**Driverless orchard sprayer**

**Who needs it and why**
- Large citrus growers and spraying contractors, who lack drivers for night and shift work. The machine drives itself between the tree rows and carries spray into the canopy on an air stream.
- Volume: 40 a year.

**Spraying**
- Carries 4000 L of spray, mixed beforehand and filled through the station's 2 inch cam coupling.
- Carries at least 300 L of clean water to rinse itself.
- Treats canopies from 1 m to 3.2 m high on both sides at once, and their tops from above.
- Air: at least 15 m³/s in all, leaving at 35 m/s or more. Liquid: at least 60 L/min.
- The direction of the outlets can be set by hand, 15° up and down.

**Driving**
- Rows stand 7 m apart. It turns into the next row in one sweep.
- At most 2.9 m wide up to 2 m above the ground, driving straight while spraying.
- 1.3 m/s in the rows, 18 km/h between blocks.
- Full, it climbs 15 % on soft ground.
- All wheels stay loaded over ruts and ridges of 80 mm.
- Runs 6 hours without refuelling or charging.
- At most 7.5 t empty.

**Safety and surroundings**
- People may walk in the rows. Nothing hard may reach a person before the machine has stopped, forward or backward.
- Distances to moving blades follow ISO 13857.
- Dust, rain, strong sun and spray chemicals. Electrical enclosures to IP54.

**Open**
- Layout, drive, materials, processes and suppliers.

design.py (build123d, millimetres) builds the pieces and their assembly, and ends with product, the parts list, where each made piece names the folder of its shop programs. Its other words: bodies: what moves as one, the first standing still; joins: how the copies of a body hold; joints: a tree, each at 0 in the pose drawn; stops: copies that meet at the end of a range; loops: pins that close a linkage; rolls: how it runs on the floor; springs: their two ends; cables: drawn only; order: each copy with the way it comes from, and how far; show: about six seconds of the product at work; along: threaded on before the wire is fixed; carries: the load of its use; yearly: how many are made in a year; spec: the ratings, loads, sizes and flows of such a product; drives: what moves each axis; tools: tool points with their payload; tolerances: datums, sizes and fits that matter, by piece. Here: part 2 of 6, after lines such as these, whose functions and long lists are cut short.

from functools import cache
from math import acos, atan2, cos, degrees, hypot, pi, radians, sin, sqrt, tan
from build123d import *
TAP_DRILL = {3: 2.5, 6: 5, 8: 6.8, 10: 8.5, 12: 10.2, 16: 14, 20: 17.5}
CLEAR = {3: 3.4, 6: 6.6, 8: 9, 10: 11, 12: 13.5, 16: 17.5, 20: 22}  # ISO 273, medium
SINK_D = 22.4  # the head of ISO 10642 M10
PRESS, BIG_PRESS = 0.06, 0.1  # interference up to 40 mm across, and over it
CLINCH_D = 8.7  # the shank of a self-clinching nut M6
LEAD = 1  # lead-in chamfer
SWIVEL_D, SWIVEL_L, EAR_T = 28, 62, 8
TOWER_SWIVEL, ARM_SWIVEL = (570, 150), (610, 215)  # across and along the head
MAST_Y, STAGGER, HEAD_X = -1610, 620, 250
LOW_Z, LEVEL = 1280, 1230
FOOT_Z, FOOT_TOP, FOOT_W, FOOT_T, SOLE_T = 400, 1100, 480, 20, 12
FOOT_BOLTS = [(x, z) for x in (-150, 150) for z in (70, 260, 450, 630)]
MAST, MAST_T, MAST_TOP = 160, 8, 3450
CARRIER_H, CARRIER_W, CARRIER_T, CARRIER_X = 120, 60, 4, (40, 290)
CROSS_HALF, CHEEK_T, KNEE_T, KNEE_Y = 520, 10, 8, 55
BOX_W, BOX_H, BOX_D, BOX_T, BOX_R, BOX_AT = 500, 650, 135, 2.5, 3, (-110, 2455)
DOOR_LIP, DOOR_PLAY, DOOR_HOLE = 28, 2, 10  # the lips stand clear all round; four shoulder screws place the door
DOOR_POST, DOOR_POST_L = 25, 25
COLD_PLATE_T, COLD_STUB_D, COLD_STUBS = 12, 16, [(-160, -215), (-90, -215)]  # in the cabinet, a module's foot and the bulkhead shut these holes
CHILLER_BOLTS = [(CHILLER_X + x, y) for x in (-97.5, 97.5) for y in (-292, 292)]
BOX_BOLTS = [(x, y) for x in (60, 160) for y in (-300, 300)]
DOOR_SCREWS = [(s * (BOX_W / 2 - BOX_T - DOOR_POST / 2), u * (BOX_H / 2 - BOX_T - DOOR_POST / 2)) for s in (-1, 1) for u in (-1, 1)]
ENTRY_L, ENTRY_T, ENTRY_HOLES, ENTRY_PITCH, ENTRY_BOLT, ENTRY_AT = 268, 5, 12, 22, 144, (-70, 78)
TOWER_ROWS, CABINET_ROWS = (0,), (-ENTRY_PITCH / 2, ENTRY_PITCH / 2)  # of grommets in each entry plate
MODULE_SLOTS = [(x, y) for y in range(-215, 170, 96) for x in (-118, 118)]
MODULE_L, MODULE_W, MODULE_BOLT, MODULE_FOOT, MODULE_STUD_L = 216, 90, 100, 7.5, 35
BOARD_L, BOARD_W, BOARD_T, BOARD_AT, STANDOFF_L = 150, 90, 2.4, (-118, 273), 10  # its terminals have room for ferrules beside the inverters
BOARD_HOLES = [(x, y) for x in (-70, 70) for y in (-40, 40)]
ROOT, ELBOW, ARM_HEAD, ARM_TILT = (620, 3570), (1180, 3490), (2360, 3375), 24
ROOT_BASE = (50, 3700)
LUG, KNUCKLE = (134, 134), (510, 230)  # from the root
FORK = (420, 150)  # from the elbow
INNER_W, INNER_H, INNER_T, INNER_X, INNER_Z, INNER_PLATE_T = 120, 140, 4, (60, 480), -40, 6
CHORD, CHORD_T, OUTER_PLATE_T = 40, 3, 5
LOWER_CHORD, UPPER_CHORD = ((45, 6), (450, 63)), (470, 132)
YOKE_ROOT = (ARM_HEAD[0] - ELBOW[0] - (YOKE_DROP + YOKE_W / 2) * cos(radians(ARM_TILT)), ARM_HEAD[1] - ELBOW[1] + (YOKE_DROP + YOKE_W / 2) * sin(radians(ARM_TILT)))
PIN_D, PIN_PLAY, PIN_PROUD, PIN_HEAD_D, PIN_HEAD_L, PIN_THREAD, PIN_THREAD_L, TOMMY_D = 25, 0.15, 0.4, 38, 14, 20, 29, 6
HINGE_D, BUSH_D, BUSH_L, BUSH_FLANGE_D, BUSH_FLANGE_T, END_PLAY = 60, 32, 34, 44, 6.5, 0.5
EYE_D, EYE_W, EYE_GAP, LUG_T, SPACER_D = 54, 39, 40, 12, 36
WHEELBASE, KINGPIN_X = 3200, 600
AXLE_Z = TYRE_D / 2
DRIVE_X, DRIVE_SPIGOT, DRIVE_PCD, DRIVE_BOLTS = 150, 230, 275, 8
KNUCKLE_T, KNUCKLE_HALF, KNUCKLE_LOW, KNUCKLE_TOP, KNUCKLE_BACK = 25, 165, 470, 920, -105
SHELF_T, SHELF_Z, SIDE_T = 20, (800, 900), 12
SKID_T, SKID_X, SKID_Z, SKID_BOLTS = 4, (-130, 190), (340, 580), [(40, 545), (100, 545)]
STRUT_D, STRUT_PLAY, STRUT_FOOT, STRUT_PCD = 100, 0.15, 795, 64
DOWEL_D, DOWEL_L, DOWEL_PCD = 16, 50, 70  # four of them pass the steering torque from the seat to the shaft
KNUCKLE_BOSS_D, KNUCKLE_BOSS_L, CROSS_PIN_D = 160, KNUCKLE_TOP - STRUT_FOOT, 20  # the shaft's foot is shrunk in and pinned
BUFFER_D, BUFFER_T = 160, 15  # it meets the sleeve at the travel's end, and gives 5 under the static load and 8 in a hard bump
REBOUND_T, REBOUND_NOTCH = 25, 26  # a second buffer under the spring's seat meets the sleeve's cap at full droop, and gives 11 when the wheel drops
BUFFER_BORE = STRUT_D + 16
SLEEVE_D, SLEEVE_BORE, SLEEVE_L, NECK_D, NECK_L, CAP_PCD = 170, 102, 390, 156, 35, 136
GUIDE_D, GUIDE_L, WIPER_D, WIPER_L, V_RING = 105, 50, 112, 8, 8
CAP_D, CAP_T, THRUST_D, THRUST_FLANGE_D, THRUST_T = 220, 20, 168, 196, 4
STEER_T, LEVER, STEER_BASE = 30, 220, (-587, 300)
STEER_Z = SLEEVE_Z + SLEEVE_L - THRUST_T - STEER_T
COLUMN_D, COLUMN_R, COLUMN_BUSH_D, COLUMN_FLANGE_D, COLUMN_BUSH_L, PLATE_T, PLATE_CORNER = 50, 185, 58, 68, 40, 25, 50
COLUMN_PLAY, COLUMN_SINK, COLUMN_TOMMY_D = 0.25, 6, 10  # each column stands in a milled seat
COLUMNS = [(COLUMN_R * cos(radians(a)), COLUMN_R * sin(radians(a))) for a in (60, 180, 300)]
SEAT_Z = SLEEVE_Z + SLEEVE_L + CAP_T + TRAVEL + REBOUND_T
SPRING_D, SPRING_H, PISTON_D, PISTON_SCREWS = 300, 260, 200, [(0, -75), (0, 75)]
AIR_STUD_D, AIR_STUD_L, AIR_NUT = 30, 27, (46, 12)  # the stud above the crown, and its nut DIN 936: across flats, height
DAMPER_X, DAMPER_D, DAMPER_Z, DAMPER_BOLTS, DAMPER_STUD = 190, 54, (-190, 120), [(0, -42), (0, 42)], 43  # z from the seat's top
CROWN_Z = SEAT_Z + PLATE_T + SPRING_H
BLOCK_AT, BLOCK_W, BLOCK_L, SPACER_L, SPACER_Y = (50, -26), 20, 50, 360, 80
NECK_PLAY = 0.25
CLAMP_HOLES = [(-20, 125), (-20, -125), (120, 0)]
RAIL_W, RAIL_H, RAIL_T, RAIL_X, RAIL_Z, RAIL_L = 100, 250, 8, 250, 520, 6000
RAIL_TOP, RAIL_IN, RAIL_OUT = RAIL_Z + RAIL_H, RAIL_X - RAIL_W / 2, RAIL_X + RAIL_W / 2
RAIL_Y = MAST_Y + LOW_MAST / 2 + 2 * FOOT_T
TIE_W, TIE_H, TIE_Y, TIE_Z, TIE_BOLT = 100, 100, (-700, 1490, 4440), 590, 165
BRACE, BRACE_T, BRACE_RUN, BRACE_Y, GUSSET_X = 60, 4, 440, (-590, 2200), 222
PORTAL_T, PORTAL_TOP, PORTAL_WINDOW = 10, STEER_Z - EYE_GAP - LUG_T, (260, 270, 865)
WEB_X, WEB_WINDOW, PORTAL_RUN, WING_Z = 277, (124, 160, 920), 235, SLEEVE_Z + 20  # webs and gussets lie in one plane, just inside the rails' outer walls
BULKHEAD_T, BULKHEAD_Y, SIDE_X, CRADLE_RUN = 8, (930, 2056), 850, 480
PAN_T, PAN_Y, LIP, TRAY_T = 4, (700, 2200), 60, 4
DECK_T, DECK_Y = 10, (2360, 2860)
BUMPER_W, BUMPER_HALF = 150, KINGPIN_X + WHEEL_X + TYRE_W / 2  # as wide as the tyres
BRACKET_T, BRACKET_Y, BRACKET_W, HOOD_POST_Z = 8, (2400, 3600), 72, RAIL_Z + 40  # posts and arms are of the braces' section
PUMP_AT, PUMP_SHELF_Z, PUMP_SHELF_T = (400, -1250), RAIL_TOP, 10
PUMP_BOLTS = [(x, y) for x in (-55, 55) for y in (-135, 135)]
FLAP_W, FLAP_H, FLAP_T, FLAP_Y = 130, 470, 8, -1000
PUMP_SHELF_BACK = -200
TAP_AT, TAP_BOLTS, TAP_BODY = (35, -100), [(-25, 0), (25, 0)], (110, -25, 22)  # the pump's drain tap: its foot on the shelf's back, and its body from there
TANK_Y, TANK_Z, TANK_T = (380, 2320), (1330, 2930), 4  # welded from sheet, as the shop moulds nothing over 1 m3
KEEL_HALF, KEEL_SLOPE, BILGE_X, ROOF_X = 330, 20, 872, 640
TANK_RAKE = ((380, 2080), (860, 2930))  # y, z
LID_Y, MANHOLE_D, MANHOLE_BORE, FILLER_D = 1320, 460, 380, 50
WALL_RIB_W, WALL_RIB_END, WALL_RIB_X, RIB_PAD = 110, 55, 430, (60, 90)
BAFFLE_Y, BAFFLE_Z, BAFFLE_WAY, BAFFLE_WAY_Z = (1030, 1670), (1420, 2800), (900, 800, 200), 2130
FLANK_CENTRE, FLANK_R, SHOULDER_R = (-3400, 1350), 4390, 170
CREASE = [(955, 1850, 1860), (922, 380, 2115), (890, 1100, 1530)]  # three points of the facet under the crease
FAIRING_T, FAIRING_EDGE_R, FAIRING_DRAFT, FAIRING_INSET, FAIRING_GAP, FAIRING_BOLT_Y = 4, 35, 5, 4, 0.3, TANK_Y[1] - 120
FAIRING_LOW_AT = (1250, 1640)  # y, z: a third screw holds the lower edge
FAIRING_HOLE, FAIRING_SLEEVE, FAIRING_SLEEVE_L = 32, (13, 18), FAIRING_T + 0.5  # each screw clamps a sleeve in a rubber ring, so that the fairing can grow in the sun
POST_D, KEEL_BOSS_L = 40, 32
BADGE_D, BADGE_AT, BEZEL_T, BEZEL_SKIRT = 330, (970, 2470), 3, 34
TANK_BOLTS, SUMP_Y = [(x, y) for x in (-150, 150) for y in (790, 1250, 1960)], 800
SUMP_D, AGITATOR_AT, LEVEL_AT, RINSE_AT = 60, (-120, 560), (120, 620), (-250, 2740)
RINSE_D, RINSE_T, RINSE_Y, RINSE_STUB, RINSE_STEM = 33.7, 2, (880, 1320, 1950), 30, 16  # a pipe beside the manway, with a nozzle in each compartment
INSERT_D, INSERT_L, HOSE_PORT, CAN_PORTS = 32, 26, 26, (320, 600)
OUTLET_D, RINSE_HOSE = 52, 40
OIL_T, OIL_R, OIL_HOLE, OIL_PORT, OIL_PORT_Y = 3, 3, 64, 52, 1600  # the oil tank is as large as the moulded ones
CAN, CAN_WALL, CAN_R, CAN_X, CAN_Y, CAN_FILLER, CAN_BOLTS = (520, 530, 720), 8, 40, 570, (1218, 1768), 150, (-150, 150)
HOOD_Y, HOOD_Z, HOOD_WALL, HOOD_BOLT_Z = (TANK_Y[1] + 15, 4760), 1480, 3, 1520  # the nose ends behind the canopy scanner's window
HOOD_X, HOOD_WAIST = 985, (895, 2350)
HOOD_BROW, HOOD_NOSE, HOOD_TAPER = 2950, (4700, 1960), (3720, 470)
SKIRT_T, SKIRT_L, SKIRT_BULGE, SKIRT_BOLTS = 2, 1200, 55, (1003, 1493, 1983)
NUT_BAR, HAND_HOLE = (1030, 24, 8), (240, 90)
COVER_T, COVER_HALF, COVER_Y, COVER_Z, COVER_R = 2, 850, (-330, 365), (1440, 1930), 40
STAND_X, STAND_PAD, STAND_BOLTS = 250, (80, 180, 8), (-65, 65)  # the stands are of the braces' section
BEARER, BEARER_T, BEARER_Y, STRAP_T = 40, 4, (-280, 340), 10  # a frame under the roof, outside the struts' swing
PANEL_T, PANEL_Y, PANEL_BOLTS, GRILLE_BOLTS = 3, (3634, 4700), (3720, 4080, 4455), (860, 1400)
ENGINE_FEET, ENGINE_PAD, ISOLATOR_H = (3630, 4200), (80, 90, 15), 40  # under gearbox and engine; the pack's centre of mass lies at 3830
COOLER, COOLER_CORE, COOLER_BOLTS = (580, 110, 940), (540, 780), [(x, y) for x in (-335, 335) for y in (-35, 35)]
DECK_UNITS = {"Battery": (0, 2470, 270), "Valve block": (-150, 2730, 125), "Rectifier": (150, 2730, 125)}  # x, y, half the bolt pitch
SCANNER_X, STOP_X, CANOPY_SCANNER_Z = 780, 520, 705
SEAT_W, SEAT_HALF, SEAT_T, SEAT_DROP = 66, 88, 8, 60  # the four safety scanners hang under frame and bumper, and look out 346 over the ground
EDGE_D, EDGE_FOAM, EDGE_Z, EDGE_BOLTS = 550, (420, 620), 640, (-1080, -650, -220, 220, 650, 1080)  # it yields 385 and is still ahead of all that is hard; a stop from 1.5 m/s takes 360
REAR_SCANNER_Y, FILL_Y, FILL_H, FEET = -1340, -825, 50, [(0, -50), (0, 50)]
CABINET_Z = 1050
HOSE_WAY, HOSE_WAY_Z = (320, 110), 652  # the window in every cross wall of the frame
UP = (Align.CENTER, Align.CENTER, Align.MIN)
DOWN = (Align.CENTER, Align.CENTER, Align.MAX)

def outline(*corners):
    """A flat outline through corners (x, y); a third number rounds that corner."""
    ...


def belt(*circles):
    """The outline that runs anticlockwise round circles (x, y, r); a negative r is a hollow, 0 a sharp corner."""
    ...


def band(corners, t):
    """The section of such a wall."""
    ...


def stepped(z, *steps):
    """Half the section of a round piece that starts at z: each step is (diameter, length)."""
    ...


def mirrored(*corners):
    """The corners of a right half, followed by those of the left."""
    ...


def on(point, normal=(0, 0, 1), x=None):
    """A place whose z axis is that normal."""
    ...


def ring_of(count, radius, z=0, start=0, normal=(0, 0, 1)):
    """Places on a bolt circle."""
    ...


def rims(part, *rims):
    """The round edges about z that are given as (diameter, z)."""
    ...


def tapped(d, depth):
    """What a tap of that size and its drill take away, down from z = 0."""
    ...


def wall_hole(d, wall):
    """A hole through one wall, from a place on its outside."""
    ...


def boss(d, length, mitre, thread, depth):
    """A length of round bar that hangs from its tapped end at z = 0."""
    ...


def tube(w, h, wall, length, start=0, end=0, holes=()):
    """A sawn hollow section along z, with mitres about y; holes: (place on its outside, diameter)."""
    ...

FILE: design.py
@cache
def make_carrier_ear():
    """x = 0 is the carrier's end; the tongue is welded inside it."""
    x, y, inner = HEAD_X + TOWER_SWIVEL[1] - CARRIER_X[1], LEVEL / 2 - TOWER_SWIVEL[0], CARRIER_H / 2 - CARRIER_T - 0.1
    with BuildPart() as p:
        extrude(outline((-40, -inner), (30, -inner), (x + 26, -y - 30, 22), (x + 26, y + 30, 22), (30, inner), (-40, inner)), EAR_T)
        with Locations((x, -y), (x, y)):
            Hole(16 / 2)
    return p.part


@cache
def make_crosshead():
    return tube(MAST, MAST, MAST_T, 2 * CROSS_HALF)


@cache
def make_mast_knee():
    with BuildPart() as p:
        extrude(outline((0, 0), (0, -190), (25, -190), (360, -25), (360, 0)), KNEE_T)
    return p.part


@cache
def make_root_cheek():
    """The origin is the root pin."""
    with BuildPart() as p:
        extrude(belt((0, 0, 48), (-300, 5, 15), (-300, -85, 15), (-70, -85, 15)), CHEEK_T)
        Hole(PIN_D / 2)
    return p.part


@cache
def make_cylinder_lug():
    """Stands on the crosshead and takes both root cylinders."""
    x, y = ROOT_BASE[0], ROOT_BASE[1] - MAST_TOP - MAST
    with BuildPart() as p:
        extrude(belt((150, 0, 0), (150, 20, 0), (x + 48, 38, -14), (x, y, 32), (-x, y, 32), (-x - 48, 38, -14), (-150, 20, 0), (-150, 0, 0)), LUG_T)
        with Locations((-x, y), (x, y)):
            Hole(PIN_D / 2)
    return p.part


REACH = (ELBOW[0] - ROOT[0], ELBOW[1] - ROOT[1])


@cache
def make_inner_arm_plate():
    """The origin is the root pin; the raised knuckle takes the elbow cylinder."""
    low = INNER_Z - INNER_H / 2 + 5
    with BuildPart() as p:
        extrude(belt((0, 0, 50), (80, low, 20), (*REACH, 45), (575, 40, -35), (*KNUCKLE, 40), (385, 185, -45), (*LUG, 40)), INNER_PLATE_T)
        Hole((HINGE_D + 0.4) / 2)
        with Locations(REACH, KNUCKLE, LUG):
            Hole(PIN_D / 2)
    return p.part


@cache
def make_inner_arm_tube():
    return tube(INNER_W, INNER_H, INNER_T, INNER_X[1] - INNER_X[0])


def hinge_boss(gap):
    length = gap - 2 * (BUSH_FLANGE_T + END_PLAY)
    with BuildPart() as p:
        Cylinder(HINGE_D / 2, length)
        Hole(BUSH_D / 2)
        chamfer(p.edges().filter_by(GeomType.CIRCLE), LEAD)
        with Locations(on((HINGE_D / 2, 0, 0), (1, 0, 0))):  # grease way
            add(wall_hole(6, (HINGE_D - BUSH_D) / 2), mode=Mode.SUBTRACT)
    return p.part


@cache
def make_root_boss():
    return hinge_boss(MAST)


@cache
def make_elbow_boss():
    return hinge_boss(INNER_W)


def bush(bore, outside, length, flange_d=0, flange_t=0, groove=LEAD / 2):
    """A bush that hangs from z = 0, under its flange if it has one."""
    outside += PRESS if outside <= 40 else BIG_PRESS
    with BuildPart() as p:
        revolve(stepped(-length, (outside, length), *[(flange_d, flange_t)] * bool(flange_t)), Axis.Z)
        Hole(bore / 2)
        chamfer(rims(p, (outside, -length), (bore, -length)), LEAD / 2)
        chamfer(rims(p, (bore, flange_t)), groove)
    return p.part


@cache
def make_arm_bush():
    return bush(PIN_D, BUSH_D, BUSH_L, BUSH_FLANGE_D, BUSH_FLANGE_T)


@cache
def make_eye_spacer():
    with BuildPart() as p:
        Cylinder(SPACER_D / 2, (INNER_W - EYE_GAP) / 2 - 0.2, align=UP)
        Hole((PIN_D + 0.5) / 2)
        chamfer(p.edges().filter_by(GeomType.CIRCLE), LEAD / 2)
    return p.part


def pin(grip, cheek):
    """A headed pin, z = 0 under its head. It is tight in the first cheek, so that it can't turn, and its nut seats on its shoulder, clear of the second."""
    shank, seat = grip + PIN_PROUD, cheek - 1
    with BuildPart() as p:
        revolve(stepped(-shank - PIN_THREAD_L, (PIN_THREAD, PIN_THREAD_L - 4), (PIN_THREAD - 3.6, 4), (PIN_D - PIN_PLAY, shank - seat), (PIN_D + PRESS, seat), (PIN_HEAD_D, PIN_HEAD_L)), Axis.Z)
        chamfer(rims(p, (PIN_THREAD, -shank - PIN_THREAD_L), (PIN_HEAD_D, PIN_HEAD_L)), LEAD)
        chamfer(rims(p, (PIN_D - PIN_PLAY, -shank)), PIN_PROUD)
        with Locations(on((0, 0, PIN_HEAD_L / 2), (1, 0, 0))):
            Hole(TOMMY_D / 2)
    return p.part


GRIP = {"Root pin": MAST + 2 * CHEEK_T, "Arm pin": INNER_W + 2 * INNER_PLATE_T, "Fork pin": CHORD + 2 * OUTER_PLATE_T,
        "Lug pin": EYE_GAP + 2 * LUG_T, "Lever pin": STEER_T + EYE_GAP + LUG_T}


@cache
def make_root_pin():
    return pin(GRIP["Root pin"], CHEEK_T)


@cache
def make_arm_pin():
    return pin(GRIP["Arm pin"], INNER_PLATE_T)


@cache
def make_fork_pin():
    return pin(GRIP["Fork pin"], OUTER_PLATE_T)


@cache
def make_lug_pin():
    return pin(GRIP["Lug pin"], LUG_T)


@cache
def make_lever_pin():
    return pin(GRIP["Lever pin"], LUG_T)


@cache
def make_outer_arm_plate():
    """The origin is the elbow pin; the fork takes the cylinder, and the end meets the yoke."""
    x, y = YOKE_ROOT
    dx, dy = 30 * sin(radians(ARM_TILT)), 30 * cos(radians(ARM_TILT))
    with BuildPart() as p:
        extrude(belt((0, 0, 44), (5, -85, 18), (95, -45, -30), (470, -5, -40), (560, 30, 25), (650, 15, -40), (x - dx, y - dy, 0), (x + dx, y + dy, 0),
                     (*FORK, 29), (375, 96, -14), (90, 72, -30)), OUTER_PLATE_T)
        Hole((HINGE_D + 0.4) / 2)
        with Locations(FORK):
            Hole(PIN_D / 2)
    return p.part


LOWER_CHORD_WAY = Vector(LOWER_CHORD[1]) - Vector(LOWER_CHORD[0])
UPPER_CHORD_WAY = Vector(YOKE_ROOT) - Vector(UPPER_CHORD)
UPPER_CHORD_MITRE = ARM_TILT + degrees(atan2(UPPER_CHORD_WAY.Y, UPPER_CHORD_WAY.X))


@cache
def make_lower_chord():
    return tube(CHORD, CHORD, CHORD_T, LOWER_CHORD_WAY.length)


@cache
def make_upper_chord():
    return tube(CHORD, CHORD, CHORD_T, UPPER_CHORD_WAY.length, 0, UPPER_CHORD_MITRE)


ARM_SWIVEL_AT = Vector(ARM_HEAD) - Vector(ELBOW) - Vector(*ARM_SWIVEL).rotate(Axis.Z, -ARM_TILT)


@cache
def make_arm_ear():
    """Hangs under the upper chord; the origin is the elbow pin."""
    way = UPPER_CHORD_WAY.normalized()
    a, b = [Vector(UPPER_CHORD) + way * s + way.rotate(Axis.Z, -90) * (CHORD / 2) for s in (12, 170)]
    with BuildPart() as p:
        extrude(belt((a.X, a.Y, 0), (ARM_SWIVEL_AT.X, ARM_SWIVEL_AT.Y, 28), (b.X, b.Y, 0)), EAR_T)
        with Locations(ARM_SWIVEL_AT):
            Hole(16 / 2)
    return p.part


def tray(w, h, depth, t, r):
    """Four walls folded up from a floor on z = 0; all of them stop just short of the corners."""
    edge = r + t
    with BuildPart() as p:
        extrude(Plane.XZ * band([(-w / 2, depth), (-w / 2, 0, r), (w / 2, 0, r), (w / 2, depth)], t), h / 2 - edge - t, both=True)
        extrude(Plane.YZ * band([(-h / 2, depth), (-h / 2, 0, r), (h / 2, 0, r), (h / 2, depth)], t), w / 2 - edge - t, both=True)
        with Locations((0, (h - t) / 2, depth), (0, (t - h) / 2, depth)):
            Box(w - 2 * t - 0.6, t, depth - edge - 2 * t, align=DOWN)
        with Locations(((w - t) / 2, 0, depth), ((t - w) / 2, 0, depth)):
            Box(t, h - 2 * t - 0.6, depth - edge - 2 * t, align=DOWN)
    return p.part


ENTRIES = {s: on((ENTRY_AT[0], s * BOX_H / 2, ENTRY_AT[1]), (0, s, 0), (1, 0, 0)) for s in (-1, 1)}
ENTRY_BOLTS = [(-ENTRY_BOLT, 0), (ENTRY_BOLT, 0)]
MODULE_STUDS = [(x + dx, y) for x, y in MODULE_SLOTS for dx in (-MODULE_BOLT, MODULE_BOLT)]


@cache
def make_box():
    """Back and sides; the back lies on z = 0. One holds the inverters on the tower, one the controls on the frame."""
    with BuildPart() as p:
        extrude(Plane.XZ * band([(-BOX_W / 2, BOX_D), (-BOX_W / 2, 0, BOX_R), (BOX_W / 2, 0, BOX_R), (BOX_W / 2, BOX_D)], BOX_T), BOX_H / 2, both=True)
        with Locations(*BOX_BOLTS):
            add(wall_hole(CLEAR[8], BOX_T), mode=Mode.SUBTRACT)
        with Locations(*CHILLER_BOLTS):
            add(wall_hole(CLEAR[6], BOX_T), mode=Mode.SUBTRACT)
        with Locations(*COLD_STUBS):
            add(wall_hole(COLD_STUB_D + 1, BOX_T), mode=Mode.SUBTRACT)
        with Locations(*MODULE_STUDS):
            add(wall_hole(6, BOX_T), mode=Mode.SUBTRACT)
        with Locations(*[(BOARD_AT[0] + x, BOARD_AT[1] + y) for x, y in BOARD_HOLES]):
            add(wall_hole(4.2, BOX_T), mode=Mode.SUBTRACT)
    return p.part


def box_end(rows):
    """It fits the box's section, rounded corners and all, and is welded tight all round; y runs from the box's back to its rim."""
    half = BOX_W / 2 - BOX_T
    with BuildPart() as p:
        with BuildSketch():
            add(outline(*mirrored((half, BOX_T, BOX_R), (half, BOX_D))))
            with Locations(ENTRY_AT):
                RectangleRounded(ENTRY_L, len(rows) * ENTRY_PITCH, 3, mode=Mode.SUBTRACT)
                with Locations(*ENTRY_BOLTS):
                    Circle(CLINCH_D / 2, mode=Mode.SUBTRACT)
        extrude(amount=BOX_T)
    return p.part


@cache
def make_box_end():
    return box_end(TOWER_ROWS)


@cache
def make_cabinet_end():
    return box_end(CABINET_ROWS)


@cache
def make_door_post():
    """Welded into a corner of the box, flush with its rim; the gasket seals round its blind thread."""
    with BuildPart() as p:
        Box(DOOR_POST, DOOR_POST, DOOR_POST_L, align=DOWN)
        add(tapped(6, 10), mode=Mode.SUBTRACT)
    return p.part


DOOR = [size + 2 * (DOOR_PLAY + BOX_T) for size in (BOX_W, BOX_H)]


@cache
def make_box_door():
    """Its outer face lies on z = 0, and its lips go round the box; the reliefs at its corners lie outside the seal."""
    with BuildPart() as p:
        add(tray(*DOOR, DOOR_LIP, BOX_T, BOX_R))
        with Locations(*DOOR_SCREWS):
            add(wall_hole(DOOR_HOLE, BOX_T), mode=Mode.SUBTRACT)
    return p.part


@cache
def make_valve_driver_board():
    with BuildPart() as p:
        Box(BOARD_L, BOARD_W, BOARD_T, align=UP)
        with Locations(*BOARD_HOLES):
            Hole(3.2 / 2)
    return p.part


@cache
def make_knuckle_plate():
    """The origin is the wheel's axis; the hub drive is bolted into it."""
    half = KNUCKLE_HALF + SIDE_T + 10
    with BuildPart() as p:
        extrude(outline(*mirrored((half, KNUCKLE_LOW - AXLE_Z, 90), (half, KNUCKLE_TOP - AXLE_Z, 10))), KNUCKLE_T)
        Hole((DRIVE_SPIGOT + 1) / 2)
        with PolarLocations(DRIVE_PCD / 2, DRIVE_BOLTS, 22.5):
            Hole(CLEAR[16] / 2)
    return p.part


@cache
def make_knuckle_shelf():
    with BuildPart() as p:
        extrude(outline((DRIVE_X - KNUCKLE_T, -KNUCKLE_HALF), (DRIVE_X - KNUCKLE_T, KNUCKLE_HALF), (KNUCKLE_BACK, KNUCKLE_HALF), (KNUCKLE_BACK, -KNUCKLE_HALF)), SHELF_T)
        Hole((KNUCKLE_BOSS_D + 0.4) / 2)
    return p.part


KNUCKLE_BORE = STRUT_D - STRUT_PLAY - BIG_PRESS  # the shaft keeps one diameter, with no notch where it is bent most


@cache
def make_knuckle_boss():
    """Welded through both shelves and then bored, so that no weld touches the shaft."""
    with BuildPart() as p:
        Cylinder(KNUCKLE_BOSS_D / 2, KNUCKLE_BOSS_L)
        Hole(KNUCKLE_BORE / 2)
        chamfer(p.edges().filter_by(GeomType.CIRCLE), LEAD)
        with Locations(on((0, 0, 0), (1, 0, 0))):
            Hole(CROSS_PIN_D / 2)
    return p.part


@cache
def make_knuckle_side():
    x, top = DRIVE_X - KNUCKLE_T, KNUCKLE_TOP - AXLE_Z
    with BuildPart() as p:
        extrude(outline((x, -135), (x, top), (KNUCKLE_BACK, top, 10), (KNUCKLE_BACK, 110, 60), (15, -135, 20)), SIDE_T)
        with Locations(*[(u, z - AXLE_Z) for u, z in SKID_BOLTS]):
            Hole(10 / 2)
    return p.part


@cache
def make_motor_guard():
    """A skid under the wheel motor; its floor lies on z = 0."""
    half, high = KNUCKLE_HALF + SIDE_T + SKID_T + 0.2, SKID_Z[1] - SKID_Z[0]
    with BuildPart() as p:
        extrude(Plane.YZ.offset(SKID_X[0]) * band([(-half, high), (-half, 0, 20), (half, 0, 20), (half, high)], SKID_T), SKID_X[1] - SKID_X[0])
        with BuildSketch(Plane.XZ):
            add(outline((DRIVE_X - KNUCKLE_T - 4, high), (DRIVE_X - KNUCKLE_T - 4, KNUCKLE_LOW - SKID_Z[0] + 10, 10), (SKID_X[1], KNUCKLE_LOW - SKID_Z[0] + 10), (SKID_X[1], high)))
            with Locations(*[(x, z - SKID_Z[0]) for x, z in SKID_BOLTS]):
                Circle(CLEAR[10] / 2)
        extrude(amount=half, both=True, mode=Mode.SUBTRACT)
    return p.part


STRUT_L, DOWEL_DEPTH = SEAT_Z - STRUT_FOOT, DOWEL_L - PLATE_T + 8


@cache
def make_strut_shaft():
    with BuildPart() as p:
        Cylinder((STRUT_D - STRUT_PLAY) / 2, STRUT_L, align=UP)
        chamfer(p.edges().filter_by(GeomType.CIRCLE), 2 * LEAD)
        with Locations(on((0, 0, KNUCKLE_BOSS_L / 2), (1, 0, 0))):
            Hole(CROSS_PIN_D / 2)
        with Locations(*ring_of(4, STRUT_PCD / 2, STRUT_L, 45)):
            add(tapped(16, 30), mode=Mode.SUBTRACT)
        with Locations(*ring_of(4, DOWEL_PCD / 2, STRUT_L)):
            Hole(DOWEL_D / 2, DOWEL_DEPTH)
    return p.part


@cache
def make_buffer():
    with BuildPart() as p:
        Cylinder(BUFFER_D / 2, BUFFER_T, align=UP)
        Hole(BUFFER_BORE / 2)
    return p.part


@cache
def make_rebound_buffer():
    """Its two notches pass the screws of the air spring's piston."""
    with BuildPart() as p:
        with BuildSketch():
            Circle(CAP_D / 2)
            Circle(BUFFER_BORE / 2, mode=Mode.SUBTRACT)
            SlotCenterPoint((0, 0), PISTON_SCREWS[1], REBOUND_NOTCH, mode=Mode.SUBTRACT)
        extrude(amount=REBOUND_T)
    return p.part


GREASE_WAY = on((SLEEVE_D / 2, 0, SLEEVE_L / 2), (1, 0, 0))


@cache
def make_strut_sleeve():
    with BuildPart() as p:
        revolve(stepped(0, (SLEEVE_D, SLEEVE_L - NECK_L), (NECK_D - NECK_PLAY, NECK_L)), Axis.Z)
        revolve(stepped(0, (WIPER_D, WIPER_L), (GUIDE_D, GUIDE_L), (SLEEVE_BORE, SLEEVE_L - 2 * GUIDE_L - WIPER_L), (GUIDE_D, GUIDE_L)), Axis.Z, mode=Mode.SUBTRACT)
        chamfer(rims(p, (WIPER_D, 0), (GUIDE_D, WIPER_L), (GUIDE_D, SLEEVE_L), (NECK_D - NECK_PLAY, SLEEVE_L), (SLEEVE_D, 0)), LEAD)
        with Locations(*ring_of(6, CAP_PCD / 2, SLEEVE_L)):
            add(tapped(10, 24), mode=Mode.SUBTRACT)
        with Locations(GREASE_WAY):
            add([tapped(6, 9), wall_hole(TAP_DRILL[6], (SLEEVE_D - SLEEVE_BORE) / 2)], mode=Mode.SUBTRACT)
    return p.part


@cache
def make_guide_bush():
    return bush(STRUT_D, GUIDE_D, GUIDE_L)


@cache
def make_thrust_bush():
    """The wide chamfer under the cap leads the grease round, to the flange and the bore."""
    return bush(NECK_D, THRUST_D, STEER_T, THRUST_FLANGE_D, THRUST_T - 0.1, 2.5 * LEAD)


@cache
def make_column_bush():
    return bush(COLUMN_D, COLUMN_BUSH_D, COLUMN_BUSH_L, COLUMN_FLANGE_D, 4)


CAP_GREASE_R, CAP_GREASE_D = NECK_D / 2 + 3, 4
CAP_NIPPLE = Rot(0, 0, 30) * on((CAP_D / 2, 0, -CAP_T / 2), (1, 0, 0))
CAP_OUTLET = Rot(0, 0, 30) * on((CAP_GREASE_R, 0, -CAP_T), (0, 0, -1))
CAP_WAY_L = CAP_D / 2 - CAP_GREASE_R + 3


@cache
def make_sleeve_cap():
    """Holds the steering plate down against the air spring's pull; the thrust bush runs on its underside."""
    with BuildPart() as p:
        Cylinder(CAP_D / 2, CAP_T, align=DOWN)
        CounterBoreHole(SLEEVE_BORE / 2, WIPER_D / 2, WIPER_L)
        chamfer(rims(p, (CAP_D, 0), (CAP_D, -CAP_T), (WIPER_D, 0)), LEAD / 2)
        with PolarLocations(CAP_PCD / 2, 6):
            CounterSinkHole(CLEAR[10] / 2, SINK_D / 2, counter_sink_angle=90)
        with Locations(CAP_NIPPLE):
            add(tapped(6, 9), mode=Mode.SUBTRACT)
            Hole(TAP_DRILL[6] / 2, CAP_WAY_L)
        with Locations(CAP_OUTLET):
            Hole(CAP_GREASE_D / 2, CAP_T / 2)
    return p.part


def column_plate(front=(-10, 20, 135), outboard=(DAMPER_X, 0, 45)):
    """The outline round the three columns, with room for the sleeve between them and an ear for the damper."""
    a, b, c = [(x, y, PLATE_CORNER) for x, y in COLUMNS]
    return belt(a, front, b, (-10, -20, 135), c, outboard)


COLUMN_SEAT_D = COLUMN_D - COLUMN_PLAY + 0.03


@cache
def make_steering_plate():
    with BuildPart() as p:
        extrude(column_plate((0, LEVER, 38), (10, 0, 135)), STEER_T)
        Hole(THRUST_D / 2)
        with Locations(*[(x, y, STEER_T) for x, y in COLUMNS]):
            CounterBoreHole(CLEAR[20] / 2, COLUMN_SEAT_D / 2, COLUMN_SINK)
        with Locations((0, LEVER)):
            Hole(PIN_D / 2)
        with Locations(*CLAMP_HOLES):
            Hole(CLEAR[6] / 2)
    return p.part


@cache
def make_lever_block():
    with BuildPart() as p:
        Box(BLOCK_W, BLOCK_L, EYE_GAP, align=UP)
    return p.part


@cache
def make_lever_strap():
    with BuildPart() as p:
        x, y = BLOCK_AT[0] + BLOCK_W / 2, BLOCK_AT[1]
        extrude(belt((0, 0, 33), (x - BLOCK_W, y - BLOCK_L / 2, 8), (x, y - BLOCK_L / 2, 8), (x, y + BLOCK_L / 2, 8)), LUG_T)
        Hole(PIN_D / 2)
    return p.part


@cache
def make_spring_seat():
    with BuildPart() as p:
        extrude(column_plate(), PLATE_T)
        with Locations(*COLUMNS):
            Hole(COLUMN_BUSH_D / 2)
        with PolarLocations(STRUT_PCD / 2, 4, 45):
            Hole(CLEAR[16] / 2)
        with PolarLocations(DOWEL_PCD / 2, 4):
            Hole(DOWEL_D / 2)
        with Locations((DAMPER_X, 0)):
            Hole((DAMPER_D + 1) / 2)
            with Locations(*DAMPER_BOLTS):
                Hole(8 / 2)
        with Locations(*[on((x, y, 0), (0, 0, -1)) for x, y in PISTON_SCREWS]):
            CounterSinkHole(CLEAR[10] / 2, SINK_D / 2, counter_sink_angle=90)
        with Locations(*CLAMP_HOLES):
            Hole(CLEAR[6] / 2)
    return p.part


@cache
def make_spring_crown():
    with BuildPart() as p:
        extrude(column_plate(), PLATE_T)
        Hole((AIR_STUD_D + 1) / 2)  # the air spring's inlet stud
        with Locations((DAMPER_X, 0)):
            Hole(CLEAR[12] / 2)
        with Locations(*COLUMNS):
            Hole(CLEAR[20] / 2)
    return p.part


COLUMN_L = CROWN_Z - STEER_Z - STEER_T + COLUMN_SINK


@cache
def make_guide_column():
    with BuildPart() as p:
        Cylinder((COLUMN_D - COLUMN_PLAY) / 2, COLUMN_L, align=UP)
        chamfer(p.edges().filter_by(GeomType.CIRCLE), LEAD)
        with Locations(on((0, 0, COLUMN_L)), on((0, 0, 0), (0, 0, -1))):
            add(tapped(20, 42), mode=Mode.SUBTRACT)
        with Locations(on((0, 0, COLUMN_L - 90), (1, 0, 0))):  # above the bush's travel
            Hole(COLUMN_TOMMY_D / 2)
    return p.part


def deck_bolts():
    return [(x + s * half, y) for x, y, half in DECK_UNITS.values() for s in (-1, 1)]


@cache
def make_rail():
    """Along z from the tail; +y is its top. Both sides are drilled, so that it serves left and right."""
    panels = [(on((s * RAIL_W / 2, RAIL_H / 2 - 40, y - RAIL_Y), (s, 0, 0)), 8) for s in (-1, 1) for y in PANEL_BOLTS]
    coupling = [(on((0, RAIL_H / 2, FILL_Y + dy - RAIL_Y), (0, 1, 0)), 8) for _, dy in FEET]
    return tube(RAIL_W, RAIL_H, RAIL_T, RAIL_L, holes=panels + coupling)


@cache
def make_engine_pad():
    with BuildPart() as p:
        with BuildSketch():
            RectangleRounded(*ENGINE_PAD[:2], 10)
        extrude(amount=ENGINE_PAD[2])
        Hole(12 / 2)
    return p.part


@cache
def make_cross_tie():
    return tube(TIE_W, TIE_H, RAIL_T, 2 * RAIL_IN, holes=[(on((0, TIE_H / 2, RAIL_IN + x), (0, 1, 0)), 8) for x in (-TIE_BOLT, TIE_BOLT)])


BRACE_MITRE = degrees(atan2(BRACE_RUN, 2 * RAIL_IN))


@cache
def make_brace():
    return tube(BRACE, BRACE, BRACE_T, hypot(BRACE_RUN, 2 * RAIL_IN), BRACE_MITRE, BRACE_MITRE)


@cache
def make_tail_plate():
    with BuildPart() as p:
        extrude(outline(*mirrored((FOOT_W / 2, 0, 20), (RAIL_OUT + 12, 100, 20), (RAIL_OUT + 12, 390, 20), (FOOT_W / 2, FOOT_TOP - FOOT_Z, 30))), FOOT_T)
        with Locations(*FOOT_BOLTS):
            Hole(20 / 2)
    return p.part


@cache
def make_tail_gusset():
    with BuildPart() as p:
        extrude(outline((0, 0), (320, 0), (320, 20), (20, 310), (0, 310)), PORTAL_T)
    return p.part

@cache
def make_portal_plate():
    """Two stand across the rails at each axle and hold the strut sleeves between their wings; y = 0 is the rails' top."""
    top, wing = PORTAL_TOP - RAIL_TOP, WING_Z - RAIL_TOP
    with BuildPart() as p:
        with BuildSketch():
            add(outline(*mirrored((RAIL_IN - 0.2, -220), (RAIL_IN - 0.2, 0), (RAIL_OUT + 15, 0), (390, wing, 60), (KINGPIN_X + 25, wing, 10), (KINGPIN_X + 25, top))))
            with Locations((0, PORTAL_WINDOW[2] - RAIL_TOP)):
                RectangleRounded(*PORTAL_WINDOW[:2], 30, mode=Mode.SUBTRACT)
            with Locations((0, HOSE_WAY_Z - RAIL_TOP)):
                RectangleRounded(*HOSE_WAY, 15, mode=Mode.SUBTRACT)
            with Locations(*[(s * RAIL_IN, WEB_WINDOW[2] - RAIL_TOP) for s in (-1, 1)]):  # for the battery's cable and the air line
                Circle(25, mode=Mode.SUBTRACT)
        extrude(amount=PORTAL_T)
    return p.part


@cache
def make_portal_web():
    """Stands on a rail between the portal's plates; the wheel's hoses pass its window."""
    with BuildPart() as p:
        with BuildSketch():
            Rectangle(SLEEVE_D, PORTAL_TOP - RAIL_TOP, align=(Align.CENTER, Align.MIN))
            with Locations((0, WEB_WINDOW[2] - RAIL_TOP)):
                RectangleRounded(*WEB_WINDOW[:2], 30, mode=Mode.SUBTRACT)
        extrude(amount=PORTAL_T)
    return p.part


@cache
def make_portal_gusset():
    """Leads the wheel's drive and brake force down into the rail; the origin is the corner between portal and rail."""
    high = PORTAL_TOP - RAIL_TOP - 10
    with BuildPart() as p:
        extrude(outline((0, 0), (PORTAL_RUN, 0), (PORTAL_RUN, 12), (PORTAL_RUN - 75, 90, 150), (15, high), (0, high)), PORTAL_T)
    return p.part


@cache
def make_portal_floor():
    """Closes the wing to a box between web and sleeve; the origin is on the kingpin."""
    with BuildPart() as p:
        with BuildSketch():
            add(outline(*[(x, s * SLEEVE_D / 2) for x, s in ((-40, -1), (-40, 1), (WEB_X + PORTAL_T / 2 - KINGPIN_X, 1), (WEB_X + PORTAL_T / 2 - KINGPIN_X, -1))]))
            Circle(SLEEVE_D / 2, mode=Mode.SUBTRACT)
        extrude(amount=PORTAL_T)
    return p.part


RAM_BASE = (KINGPIN_X + STEER_BASE[0], STEER_BASE[1])


def ram_ear():
    x, y = RAM_BASE
    return outline((x + 30, 0), (x + 30, y + 33, 28), (x - 22, y + 33, 32), (x - 210, 100), (x - 210, 0))


@cache
def make_portal_cover():
    with BuildPart() as p:
        with BuildSketch():
            SlotCenterToCenter(2 * KINGPIN_X, SLEEVE_D + 2 * PORTAL_T + 36)
            with PolarLocations(0, 2):
                add(ram_ear())
        extrude(amount=LUG_T)
        with Locations((-KINGPIN_X, 0), (KINGPIN_X, 0)):
            Hole((SLEEVE_D + 0.4) / 2)
        with Locations(RAM_BASE, (-RAM_BASE[0], -RAM_BASE[1])):
            Hole(PIN_D / 2)
    return p.part


@cache
def make_portal_lug():
    """The upper jaw for both steering cylinders of an axle."""
    with BuildPart() as p:
        with BuildSketch():
            Rectangle(2 * (210 - RAM_BASE[0]), 200)
            with PolarLocations(0, 2):
                add(ram_ear())
        extrude(amount=LUG_T)
        with Locations(RAM_BASE, (-RAM_BASE[0], -RAM_BASE[1])):
            Hole(PIN_D / 2)
    return p.part


@cache
def make_portal_spacer():
    with BuildPart() as p:
        Box(BLOCK_W, EYE_GAP, SPACER_L)
    return p.part


def keel(x, drop=0):
    """The height of the tank's V bottom at x, or of a face that far under it."""
    slope = radians(KEEL_SLOPE)
    return TANK_Z[0] - drop / cos(slope) + (x - KEEL_HALF) * tan(slope)


PAN_KNEE = KEEL_HALF + PAN_T * tan(radians(KEEL_SLOPE / 2))
SKIRT_Z = (RAIL_Z - LIP + 25, round(keel(SIDE_X, PAN_T)) - LIP + 20)
CABINET = on((0, BULKHEAD_Y[1], CABINET_Z), (0, 1, 0), (0, 0, 1))


@cache
def make_bulkhead():
    """Carries the tank's pan and the side trays; y = 0 is the rails' underside."""
    x = SIDE_X - 14
    with BuildPart() as p:
        with BuildSketch():
            add(outline(*mirrored((x, 0), (x, keel(x, PAN_T) - RAIL_Z), (PAN_KNEE, TANK_Z[0] - PAN_T - RAIL_Z))))
            with Locations((-RAIL_X, 0), (RAIL_X, 0)):
                Rectangle(RAIL_W + 0.4, 2 * RAIL_H, mode=Mode.SUBTRACT)
            for s in (-1, 1):
                add(outline((s * 400, 110, 50), (s * 750, 110, 50), (s * 750, 850, 50), (s * 400, 730, 50)), mode=Mode.SUBTRACT)
            with Locations((0, HOSE_WAY_Z + 35 - RAIL_Z)):
                RectangleRounded(HOSE_WAY[0], HOSE_WAY[1] + 70, 15, mode=Mode.SUBTRACT)
        extrude(amount=BULKHEAD_T)
        with Locations(*[(y, CABINET_Z - RAIL_Z + x) for x, y in BOX_BOLTS]):
            Hole(8 / 2)
        with Locations(*[(y, CABINET_Z - RAIL_Z + x) for x, y in CHILLER_BOLTS]):
            Hole(6 / 2)
    return p.part


@cache
def make_cradle_gusset():
    """Props the rear bulkhead against the tank's surge; the origin is the corner between bulkhead and rail."""
    high = TANK_Z[0] - PAN_T - RAIL_TOP
    with BuildPart() as p:
        extrude(outline((0, 0), (0, high), (PAN_Y[0] - BULKHEAD_Y[0], high), (-CRADLE_RUN, 20), (-CRADLE_RUN, 0)), BULKHEAD_T)
    return p.part


@cache
def make_tank_pan():
    """z = 0 is the tank's bottom, y = 0 the pan's rear edge."""
    edge = keel(SIDE_X) - TANK_Z[0]
    with BuildPart() as p:
        line = mirrored((SIDE_X, edge - LIP - 4), (SIDE_X, edge, 5), (KEEL_HALF, 0, 5))
        extrude(Plane.XZ * band(line, PAN_T), PAN_Y[1] - PAN_Y[0], dir=(0, 1, 0))
        with Locations(*[(x, y - PAN_Y[0]) for x, y in TANK_BOLTS]):
            Hole(CLEAR[12] / 2)
        with Locations((0, SUMP_Y - PAN_Y[0])):
            Hole(45)
        with Locations(*[on((s * SIDE_X, y - PAN_Y[0], SKIRT_Z[1] - TANK_Z[0]), (s, 0, 0)) for s in (-1, 1) for y in SKIRT_BOLTS]):
            add(wall_hole(CLEAR[8], PAN_T), mode=Mode.SUBTRACT)
    return p.part


BAY_Y, TRAY_Z = sum(BULKHEAD_Y) / 2, RAIL_Z + 20


@cache
def make_nut_bar():
    """Welded behind the lips of pan and side tray, for the skirt's screws."""
    with BuildPart() as p:
        Box(*NUT_BAR, align=UP)
        with Locations(*[(y - BAY_Y, 0) for y in SKIRT_BOLTS]):
            Hole(8 / 2)
    return p.part


@cache
def make_side_tray():
    """Its top is z = 0, its middle y = 0."""
    with BuildPart() as p:
        extrude(Plane.XZ * band([(SIDE_X, -LIP - 14), (SIDE_X, 0, 5), (RAIL_OUT, 0)], TRAY_T), (BULKHEAD_Y[1] - BULKHEAD_Y[0] - 2 * BULKHEAD_T) / 2, both=True)
        with Locations(*[(CAN_X + x, y - BAY_Y) for x in CAN_BOLTS for y in CAN_Y]):
            Hole(CLEAR[12] / 2)
        with Locations(*[on((SIDE_X, y - BAY_Y, SKIRT_Z[0] - TRAY_Z), (1, 0, 0)) for y in SKIRT_BOLTS]):
            add(wall_hole(CLEAR[8], TRAY_T), mode=Mode.SUBTRACT)
    return p.part


@cache
def make_deck():
    with BuildPart() as p:
        with BuildSketch():
            RectangleRounded(2 * RAIL_OUT - 24, DECK_Y[1] - DECK_Y[0], 10)
        extrude(amount=DECK_T)
        with Locations(*[(x, y - sum(DECK_Y) / 2) for x, y in deck_bolts()]):
            Hole(8 / 2)
    return p.part


@cache
def make_bumper():
    """Along z, from the left; +y is its top and +x its front."""
    top = lambda x, y, d: (on((y, RAIL_H / 2, BUMPER_HALF + x), (0, 1, 0)), d)
    front = lambda x, z, d: (on((BUMPER_W / 2, z - RAIL_Z - RAIL_H / 2, BUMPER_HALF + x), (1, 0, 0)), d)
    holes = [top(x, y, 8) for x, y in COOLER_BOLTS] + [top(s * STOP_X, y, 8) for s in (-1, 1) for _, y in FEET]
    holes += [front(x, EDGE_Z, 8) for x in EDGE_BOLTS] + [front(x, CANOPY_SCANNER_Z, 8) for _, x in FEET]
    return tube(BUMPER_W, RAIL_H, RAIL_T, 2 * BUMPER_HALF, holes=holes)


@cache
def make_bumper_cap():
    with BuildPart() as p:
        with BuildSketch():
            RectangleRounded(BUMPER_W - RAIL_T, RAIL_H - RAIL_T, 1.5 * RAIL_T)
        extrude(amount=PAN_T)
        Hole(4)  # vent
    return p.part


HOOD_LEAN = degrees(atan2(HOOD_X - HOOD_WAIST[0], HOOD_WAIST[1] - HOOD_Z))
HOOD_BOLT_X = HOOD_X - (HOOD_BOLT_Z - HOOD_Z) * tan(radians(HOOD_LEAN))


HOOD_POST_L = HOOD_BOLT_Z + BRACE / 2 + 10 - HOOD_POST_Z
HOOD_ARM_L = HOOD_BOLT_X - (HOOD_WALL + 0.2 + BRACKET_T) / cos(radians(HOOD_LEAN)) - RAIL_OUT - BRACE


@cache
def make_hood_post():
    return tube(BRACE, BRACE, BRACE_T, HOOD_POST_L)


@cache
def make_hood_arm():
    return tube(BRACE, BRACE, BRACE_T, HOOD_ARM_L, 0, HOOD_LEAN)


@cache
def make_hood_bracket():
    """Closes the end of an arm and takes the hood's screw; on a post, it takes an engine panel's."""
    with BuildPart() as p:
        with BuildSketch():
            RectangleRounded(BRACKET_W, BRACKET_W, 10)
        extrude(amount=BRACKET_T)
        Hole(8 / 2)
    return p.part


TAP_SEAT = on((TAP_AT[0], PUMP_SHELF_BACK, TAP_AT[1]), (0, -1, 0), (1, 0, 0))


@cache
def make_pump_shelf():
    """Welded to the right rail's side; its top is z = 0, and the pump's middle the origin."""
    with BuildPart() as p:
        x = RAIL_OUT - PUMP_AT[0]
        extrude(Plane.YZ.offset(x) * band([(FLAP_Y - PUMP_AT[1], -130), (FLAP_Y - PUMP_AT[1], 0, 15), (PUMP_SHELF_BACK, 0, 15), (PUMP_SHELF_BACK, -130)], PUMP_SHELF_T), 190)
        with Locations(*PUMP_BOLTS):
            add(wall_hole(10, PUMP_SHELF_T), mode=Mode.SUBTRACT)
        with Locations(*[on((x + FLAP_W / 2 + 5 + u, FLAP_Y - PUMP_AT[1], -100), (0, 1, 0)) for u in (-40, 40)], *[TAP_SEAT * Pos(at) for at in TAP_BOLTS]):
            add(wall_hole(8, PUMP_SHELF_T), mode=Mode.SUBTRACT)
    return p.part


@cache
def make_splash_flap():
    with BuildPart() as p:
        extrude(outline(*mirrored((FLAP_W / 2, 25 - FLAP_H, 25), (FLAP_W / 2, 25))), FLAP_T)
        with Locations((-40, 0), (40, 0)):
            Hole(CLEAR[8] / 2)
    return p.part


STAND_Z = PORTAL_TOP + LUG_T


STRAP_Z = COVER_Z[1] - COVER_T - STRAP_T
STAND_L = STRAP_Z - STAND_PAD[2] - STAND_Z


@cache
def make_cover_stand():
    """Stands on the rear portal and carries the strut cover."""
    return tube(BRACE, BRACE, BRACE_T, STAND_L)


@cache
def make_cover_pad():
    with BuildPart() as p:
        with BuildSketch():
            RectangleRounded(*STAND_PAD[:2], 10)
        extrude(amount=STAND_PAD[2])
        with Locations(*[(0, y) for y in STAND_BOLTS]):
            Hole(8 / 2)
    return p.part


@cache
def make_scanner_seat():
    """A stirrup under rail or bumper, which brings the scan plane below the mast's sole and the soft bumper; the scanner stands on z = 0."""
    with BuildPart() as p:
        extrude(Plane.YZ * band(mirrored((SEAT_HALF, -SEAT_DROP), (SEAT_HALF, 0, 12)), SEAT_T), SEAT_W / 2, both=True)
        with Locations(*FEET):
            add(wall_hole(8, SEAT_T), mode=Mode.SUBTRACT)
    return p.part


# ---------------------------------------------------------------- tanks and covers
def facet(point, outward, along=None):
    """The outside of a flat wall."""
    way = Vector(outward).normalized()
    return Plane(point, x_dir=Vector(along) if along else Vector(0, 0, 1).cross(way), z_dir=way)


def opposite(plane):
    """The same wall on the machine's left."""
    flip = lambda v: Vector(-v.X, v.Y, v.Z)
    return Plane(flip(plane.origin), x_dir=-flip(plane.x_dir), z_dir=flip(plane.z_dir))


def sided(v, s):
    """A point or direction of the machine's right (1), or the same on its left (-1)."""
    return Vector(s * v.X, v.Y, v.Z)


def shut_in(walls, t):
    """The room between flat walls t thick and their opposites."""
    with BuildPart() as p:
        Box(12000, 12000, 12000)
        for wall in walls.values():
            for plane in (wall, opposite(wall))[:1 + (wall.z_dir.X > 0)]:
                split(bisect_by=plane.offset(-t), keep=Keep.BOTTOM)
    return p.part


def panel(walls, name, t):
    """One of these walls, under z = 0; it meets its neighbours at its inner edges, which leaves a V for the weld."""
    room = walls[name].to_local_coords(shut_in(walls, t))
    with BuildPart() as p:
        extrude(room.faces().sort_by(Axis.Z)[-1], t, dir=(0, 0, 1))
    return p.part


(RAKE_Y, RAKE_Z), BILGE_Z = TANK_RAKE[0], keel(BILGE_X)
TANK = {"Tank keel": facet((0, TANK_Y[0], TANK_Z[0]), (0, 0, -1), (0, 1, 0)),
        "Tank bilge": facet((KEEL_HALF, TANK_Y[0], TANK_Z[0]), (BILGE_Z - TANK_Z[0], 0, KEEL_HALF - BILGE_X)),
        "Tank side": facet((BILGE_X, TANK_Y[0], BILGE_Z), (TANK_Z[1] - BILGE_Z, 0, BILGE_X - ROOF_X)),
        "Tank end": facet((0, TANK_Y[0], TANK_Z[0]), (0, -1, 0)),
        "Tank front": facet((0, TANK_Y[1], TANK_Z[0]), (0, 1, 0)),
        "Tank rake": facet((0, RAKE_Y, RAKE_Z), (0, RAKE_Z - TANK_RAKE[1][1], TANK_RAKE[1][0] - RAKE_Y)),
        "Tank roof": facet((0, LID_Y, TANK_Z[1]), (0, 0, 1), (1, 0, 0))}
HULL = {**TANK, **{name: TANK[name].offset(TANK_T) for name in ("Tank end", "Tank front")}}  # the long walls lap over the ends
RINSE = on((RINSE_AT[0], TANK_Y[1] + RINSE_STUB, RINSE_AT[1]), (0, -1, 0), (0, 0, -1))
RINSE_L = TANK_Y[1] + RINSE_STUB - RINSE_Y[0] + 30
RINSE_NOZZLES = [on((RINSE_D / 2, 0, TANK_Y[1] + RINSE_STUB - y), (1, 0, 0)) for y in RINSE_Y]


@cache
def make_tank_keel():
    with BuildPart() as p:
        add(panel(HULL, "Tank keel", TANK_T))
        with Locations(*[(y - TANK_Y[0], x) for x, y in TANK_BOLTS]):
            Hole(CLEAR[12] / 2)
        with Locations((SUMP_Y - TANK_Y[0], 0), *[(y - TANK_Y[0], x) for x, y in (AGITATOR_AT, LEVEL_AT)]):
            Hole(SUMP_D / 2)
    return p.part


@cache
def make_tank_bilge():
    return panel(HULL, "Tank bilge", TANK_T)


@cache
def make_tank_side():
    return panel(HULL, "Tank side", TANK_T)


@cache
def make_tank_end():
    """The rear wall, and the lower half of the front one."""
    return panel(TANK, "Tank end", TANK_T)


@cache
def make_tank_front():
    with BuildPart() as p:
        add(panel(TANK, "Tank front", TANK_T))
        split(bisect_by=Plane.ZX.offset(make_tank_end().bounding_box().max.Y))
        with Locations(TANK["Tank front"].to_local_coords(Vector(RINSE_AT[0], TANK_Y[1], RINSE_AT[1]))):
            Hole((RINSE_D + 0.4) / 2)
    return p.part


@cache
def make_tank_rake():
    return panel(TANK, "Tank rake", TANK_T)


@cache
def make_tank_roof():
    with BuildPart() as p:
        add(panel(HULL, "Tank roof", TANK_T))
        Hole(MANHOLE_BORE / 2)
    return p.part


@cache
def make_tank_baffle():
    """Ties the sides together and stills the liquid; y = 0 is the middle of its manway."""
    across = facet((0, TANK_Y[1] - TANK_T, BAFFLE_WAY_Z), (0, 1, 0))
    with BuildPart() as p:
        with BuildSketch():
            add(across.to_local_coords(shut_in(TANK, TANK_T).faces().sort_by(Axis.Y)[-1]))
            with Locations((0, sum(BAFFLE_Z) / 2 - BAFFLE_WAY_Z)):
                Rectangle(2 * BILGE_X, BAFFLE_Z[1] - BAFFLE_Z[0], mode=Mode.INTERSECT)
            RectangleRounded(*BAFFLE_WAY, mode=Mode.SUBTRACT)
            with Locations(across.to_local_coords(Vector(RINSE_AT[0], across.origin.Y, RINSE_AT[1]))):
                Circle((RINSE_D + 0.4) / 2, mode=Mode.SUBTRACT)
        extrude(amount=TANK_T)
    return p.part


@cache
def make_rinse_pipe():
    """Along z from its hose end, through the front wall and both baffles; +x is down."""
    with BuildPart() as p:
        Cylinder(RINSE_D / 2, RINSE_L, align=UP)
        Hole(RINSE_D / 2 - RINSE_T)
        add([at * wall_hole(RINSE_STEM, 2 * RINSE_T) for at in RINSE_NOZZLES], mode=Mode.SUBTRACT)
    return p.part


@cache
def make_rinse_pipe_cap():
    with BuildPart() as p:
        Cylinder((RINSE_D - RINSE_T) / 2, TANK_T, align=UP)
    return p.part


RAKE = atan2(TANK_RAKE[1][0] - RAKE_Y, TANK_RAKE[1][1] - RAKE_Z)


RAKE_RUN = (TANK_Z[1] - TANK_T - RAKE_Z + TANK_T * tan(RAKE / 2)) * tan(RAKE)  # inside, from the end wall to the roof


def wall_rib(x, rake=0):
    """Stands inside an end wall, which lies on x = 0, and is welded to pads on bottom and roof, which take its load; y is the height."""
    foot, top = max(TANK_Z[0] + 2 * TANK_T, keel(x + TANK_T / 2, -2 * TANK_T)), TANK_Z[1] - 2 * TANK_T
    knee, deep_knee = RAKE_Z - TANK_T * tan(rake / 2), RAKE_Z - (TANK_T + WALL_RIB_W) * tan(rake / 2)
    run = (top - knee) * tan(rake)
    shoulder = (WALL_RIB_W + (top - 200 - deep_knee) * tan(rake), top - 200)
    with BuildPart() as p:
        extrude(outline((0, foot), (WALL_RIB_END, foot), (WALL_RIB_W, foot + 150), *[(WALL_RIB_W, deep_knee, 200)] * bool(rake), shoulder,
                        (run + WALL_RIB_END, top), (run, top), *[(0, knee)] * bool(rake)), TANK_T)
    return p.part


@cache
def make_front_tank_rib():
    return wall_rib(0)


@cache
def make_front_side_rib():
    return wall_rib(WALL_RIB_X)


@cache
def make_rear_tank_rib():
    return wall_rib(0, RAKE)


@cache
def make_rear_side_rib():
    return wall_rib(WALL_RIB_X, RAKE)


@cache
def make_rib_pad():
    """Doubles the sheet under a rib's end; y runs from the end wall inward."""
    with BuildPart() as p:
        extrude(outline(*mirrored((RIB_PAD[0] / 2, 0), (RIB_PAD[0] / 2, RIB_PAD[1], 20))), TANK_T)
    return p.part


@cache
def make_keel_boss():
    return boss(POST_D, KEEL_BOSS_L, 0, 12, 21)


def flank(z, wall=0):
    """The fairing's x at that height."""
    return FLANK_CENTRE[0] + sqrt((FLANK_R - wall) ** 2 - (z - FLANK_CENTRE[1]) ** 2)


def on_flank(y, s):
    """The place of a screw in the right or left fairing."""
    x, z = flank(BADGE_AT[1]), BADGE_AT[1]
    return on((s * x, y, z), (s * (x - FLANK_CENTRE[0]), 0, z - FLANK_CENTRE[1]), (s * (FLANK_CENTRE[1] - z), 0, x - FLANK_CENTRE[0]))


SIDE = TANK["Tank side"]
UNDER_CREASE = facet(CREASE[0], (Vector(CREASE[1]) - CREASE[0]).cross(Vector(CREASE[2]) - CREASE[0]))


def under_crease(s):
    """The place of the low screw in the right or left fairing."""
    at, out = UNDER_CREASE.intersect(Axis((0, *FAIRING_LOW_AT), (1, 0, 0))), UNDER_CREASE.z_dir
    return on(sided(at, s), sided(out, s), sided(out * out.dot(SIDE.z_dir) - SIDE.z_dir, s))


def post_under(screw):
    """Length and mitre of the post between the tank's side and a screw of the fairing."""
    mitre = Plane(screw).z_dir.get_angle(Vector(0, 0, 1))
    return screw.position.Z / cos(radians(mitre)) - FAIRING_T - 0.1, mitre


FAIRING_SCREWS = [SIDE.location.inverse() * at for at in (on_flank(BADGE_AT[0], 1), on_flank(FAIRING_BOLT_Y, 1), under_crease(1))]
FAIRING_POST_L, POST_MITRE = post_under(FAIRING_SCREWS[0])
LOW_POST_L, LOW_POST_MITRE = post_under(FAIRING_SCREWS[2])


@cache
def make_fairing_post():
    return boss(POST_D, FAIRING_POST_L, POST_MITRE, 12, 24)


@cache
def make_low_fairing_post():
    return boss(POST_D, LOW_POST_L, LOW_POST_MITRE, 12, 24)


def fairing_body(wall=0, past=0):
    """The right fairing as a solid on the tank's side, or with a wall the room under it; past: how far it runs on into the tank."""
    low, top, deep = TANK_Z[0] - 100, TANK_Z[1] - wall, 150
    with BuildPart() as bulge:
        with BuildSketch(Plane.XZ) as flanks:
            with BuildLine():
                RadiusArc((flank(top, wall), top), (flank(low, wall), low), FLANK_R - wall)
                Polyline((flank(low, wall), low), (0, low), (0, top), (flank(top, wall), top))
            make_face()
            fillet(flanks.vertices().sort_by_distance((ROOF_X, top, 0))[0], SHOULDER_R - wall)
        extrude(amount=-HOOD_BROW)
        split(bisect_by=UNDER_CREASE.offset(-wall), keep=Keep.BOTTOM)
    knee, brow = [SIDE.to_local_coords(Vector(BILGE_X + (ROOF_X - BILGE_X) * (z - BILGE_Z) / (TANK_Z[1] - BILGE_Z), y, z)) for y, z in TANK_RAKE]
    with BuildPart() as p:
        add(SIDE.to_local_coords(bulge.part))
        for start, end in ((knee, brow), (Vector(), knee), (Vector(TANK_Y[1] - TANK_Y[0], 0), Vector()), (Vector(TANK_Y[1] - TANK_Y[0], brow.Y), Vector(TANK_Y[1] - TANK_Y[0], 0))):
            outward = (end - start).normalized().rotate(Axis.Z, 90) + Vector(0, 0, tan(radians(FAIRING_DRAFT)))
            split(bisect_by=facet(start, outward).offset(-FAIRING_INSET - wall), keep=Keep.BOTTOM)
        split(bisect_by=Plane.XY.offset(-deep))
        fillet([e for e in p.edges() if e.bounding_box().max.Z > 1 - deep and (e.center().Y < brow.Y - SHOULDER_R or abs((e % 0.5).X) < 0.99)], FAIRING_EDGE_R - wall)
        split(bisect_by=Plane.XY.offset(-past or FAIRING_GAP))
    return p.part


@cache
def make_right_fairing():
    """The glossy side of the body; z = 0 is the tank's side."""
    with BuildPart() as p:
        add(fairing_body())
        add(fairing_body(FAIRING_T, 10), mode=Mode.SUBTRACT)
        add([at * wall_hole(FAIRING_HOLE, FAIRING_T) for at in FAIRING_SCREWS], mode=Mode.SUBTRACT)
    return p.part


@cache
def make_left_fairing():
    with BuildPart() as p:
        add(make_right_fairing())
        mirror(about=Plane.YZ, mode=Mode.REPLACE)
    return p.part


def can_body(wall=0):
    with BuildPart() as p:
        with Locations((0, 0, wall)):
            Box(*[size - 2 * wall for size in CAN], align=UP)
        fillet(p.edges(), CAN_R - wall)
    return p.part


CAN_FITTINGS = [on((-CAN[0] / 2, 0, z), (-1, 0, 0)) for z in CAN_PORTS]  # outlet and return


OIL_OUTLET = Pos(0, CAN_Y[1] - OIL_PORT_Y) * CAN_FITTINGS[0]


CAN_MOUTH, CAN_FEET = Pos(CAN_FILLER, 0, CAN[2]), [on((x, 0, 0), (0, 0, -1)) for x in CAN_BOLTS]


@cache
def make_service_tank():
    """175 L: one for fuel, two for rinse water."""
    with BuildPart() as p:
        add(can_body())
        add(can_body(CAN_WALL), mode=Mode.SUBTRACT)
        for d, places in ((INSERT_D, (*CAN_FEET, CAN_FITTINGS[1])), (OUTLET_D, CAN_FITTINGS[:1]), (FILLER_D, [CAN_MOUTH])):
            with Locations(*places):
                add(wall_hole(d, CAN_WALL), mode=Mode.SUBTRACT)
    return p.part


@cache
def make_oil_tank():
    """Top, inboard wall and bottom of the steel oil tank; its outlet lies under the oil's level and feeds both pumps."""
    x, y, high = CAN[0] / 2, CAN[1] / 2, CAN[2]
    with BuildPart() as p:
        extrude(Plane.XZ * band([(x, high), (-x, high, OIL_R), (-x, 0, OIL_R), (x, 0)], OIL_T), y, both=True)
        for d, places in ((CLEAR[12], CAN_FEET), (INSERT_D, CAN_FITTINGS[1:]), (OIL_HOLE, [OIL_OUTLET]), (FILLER_D, [CAN_MOUTH])):
            with Locations(*places):
                add(wall_hole(d, OIL_T), mode=Mode.SUBTRACT)
    return p.part
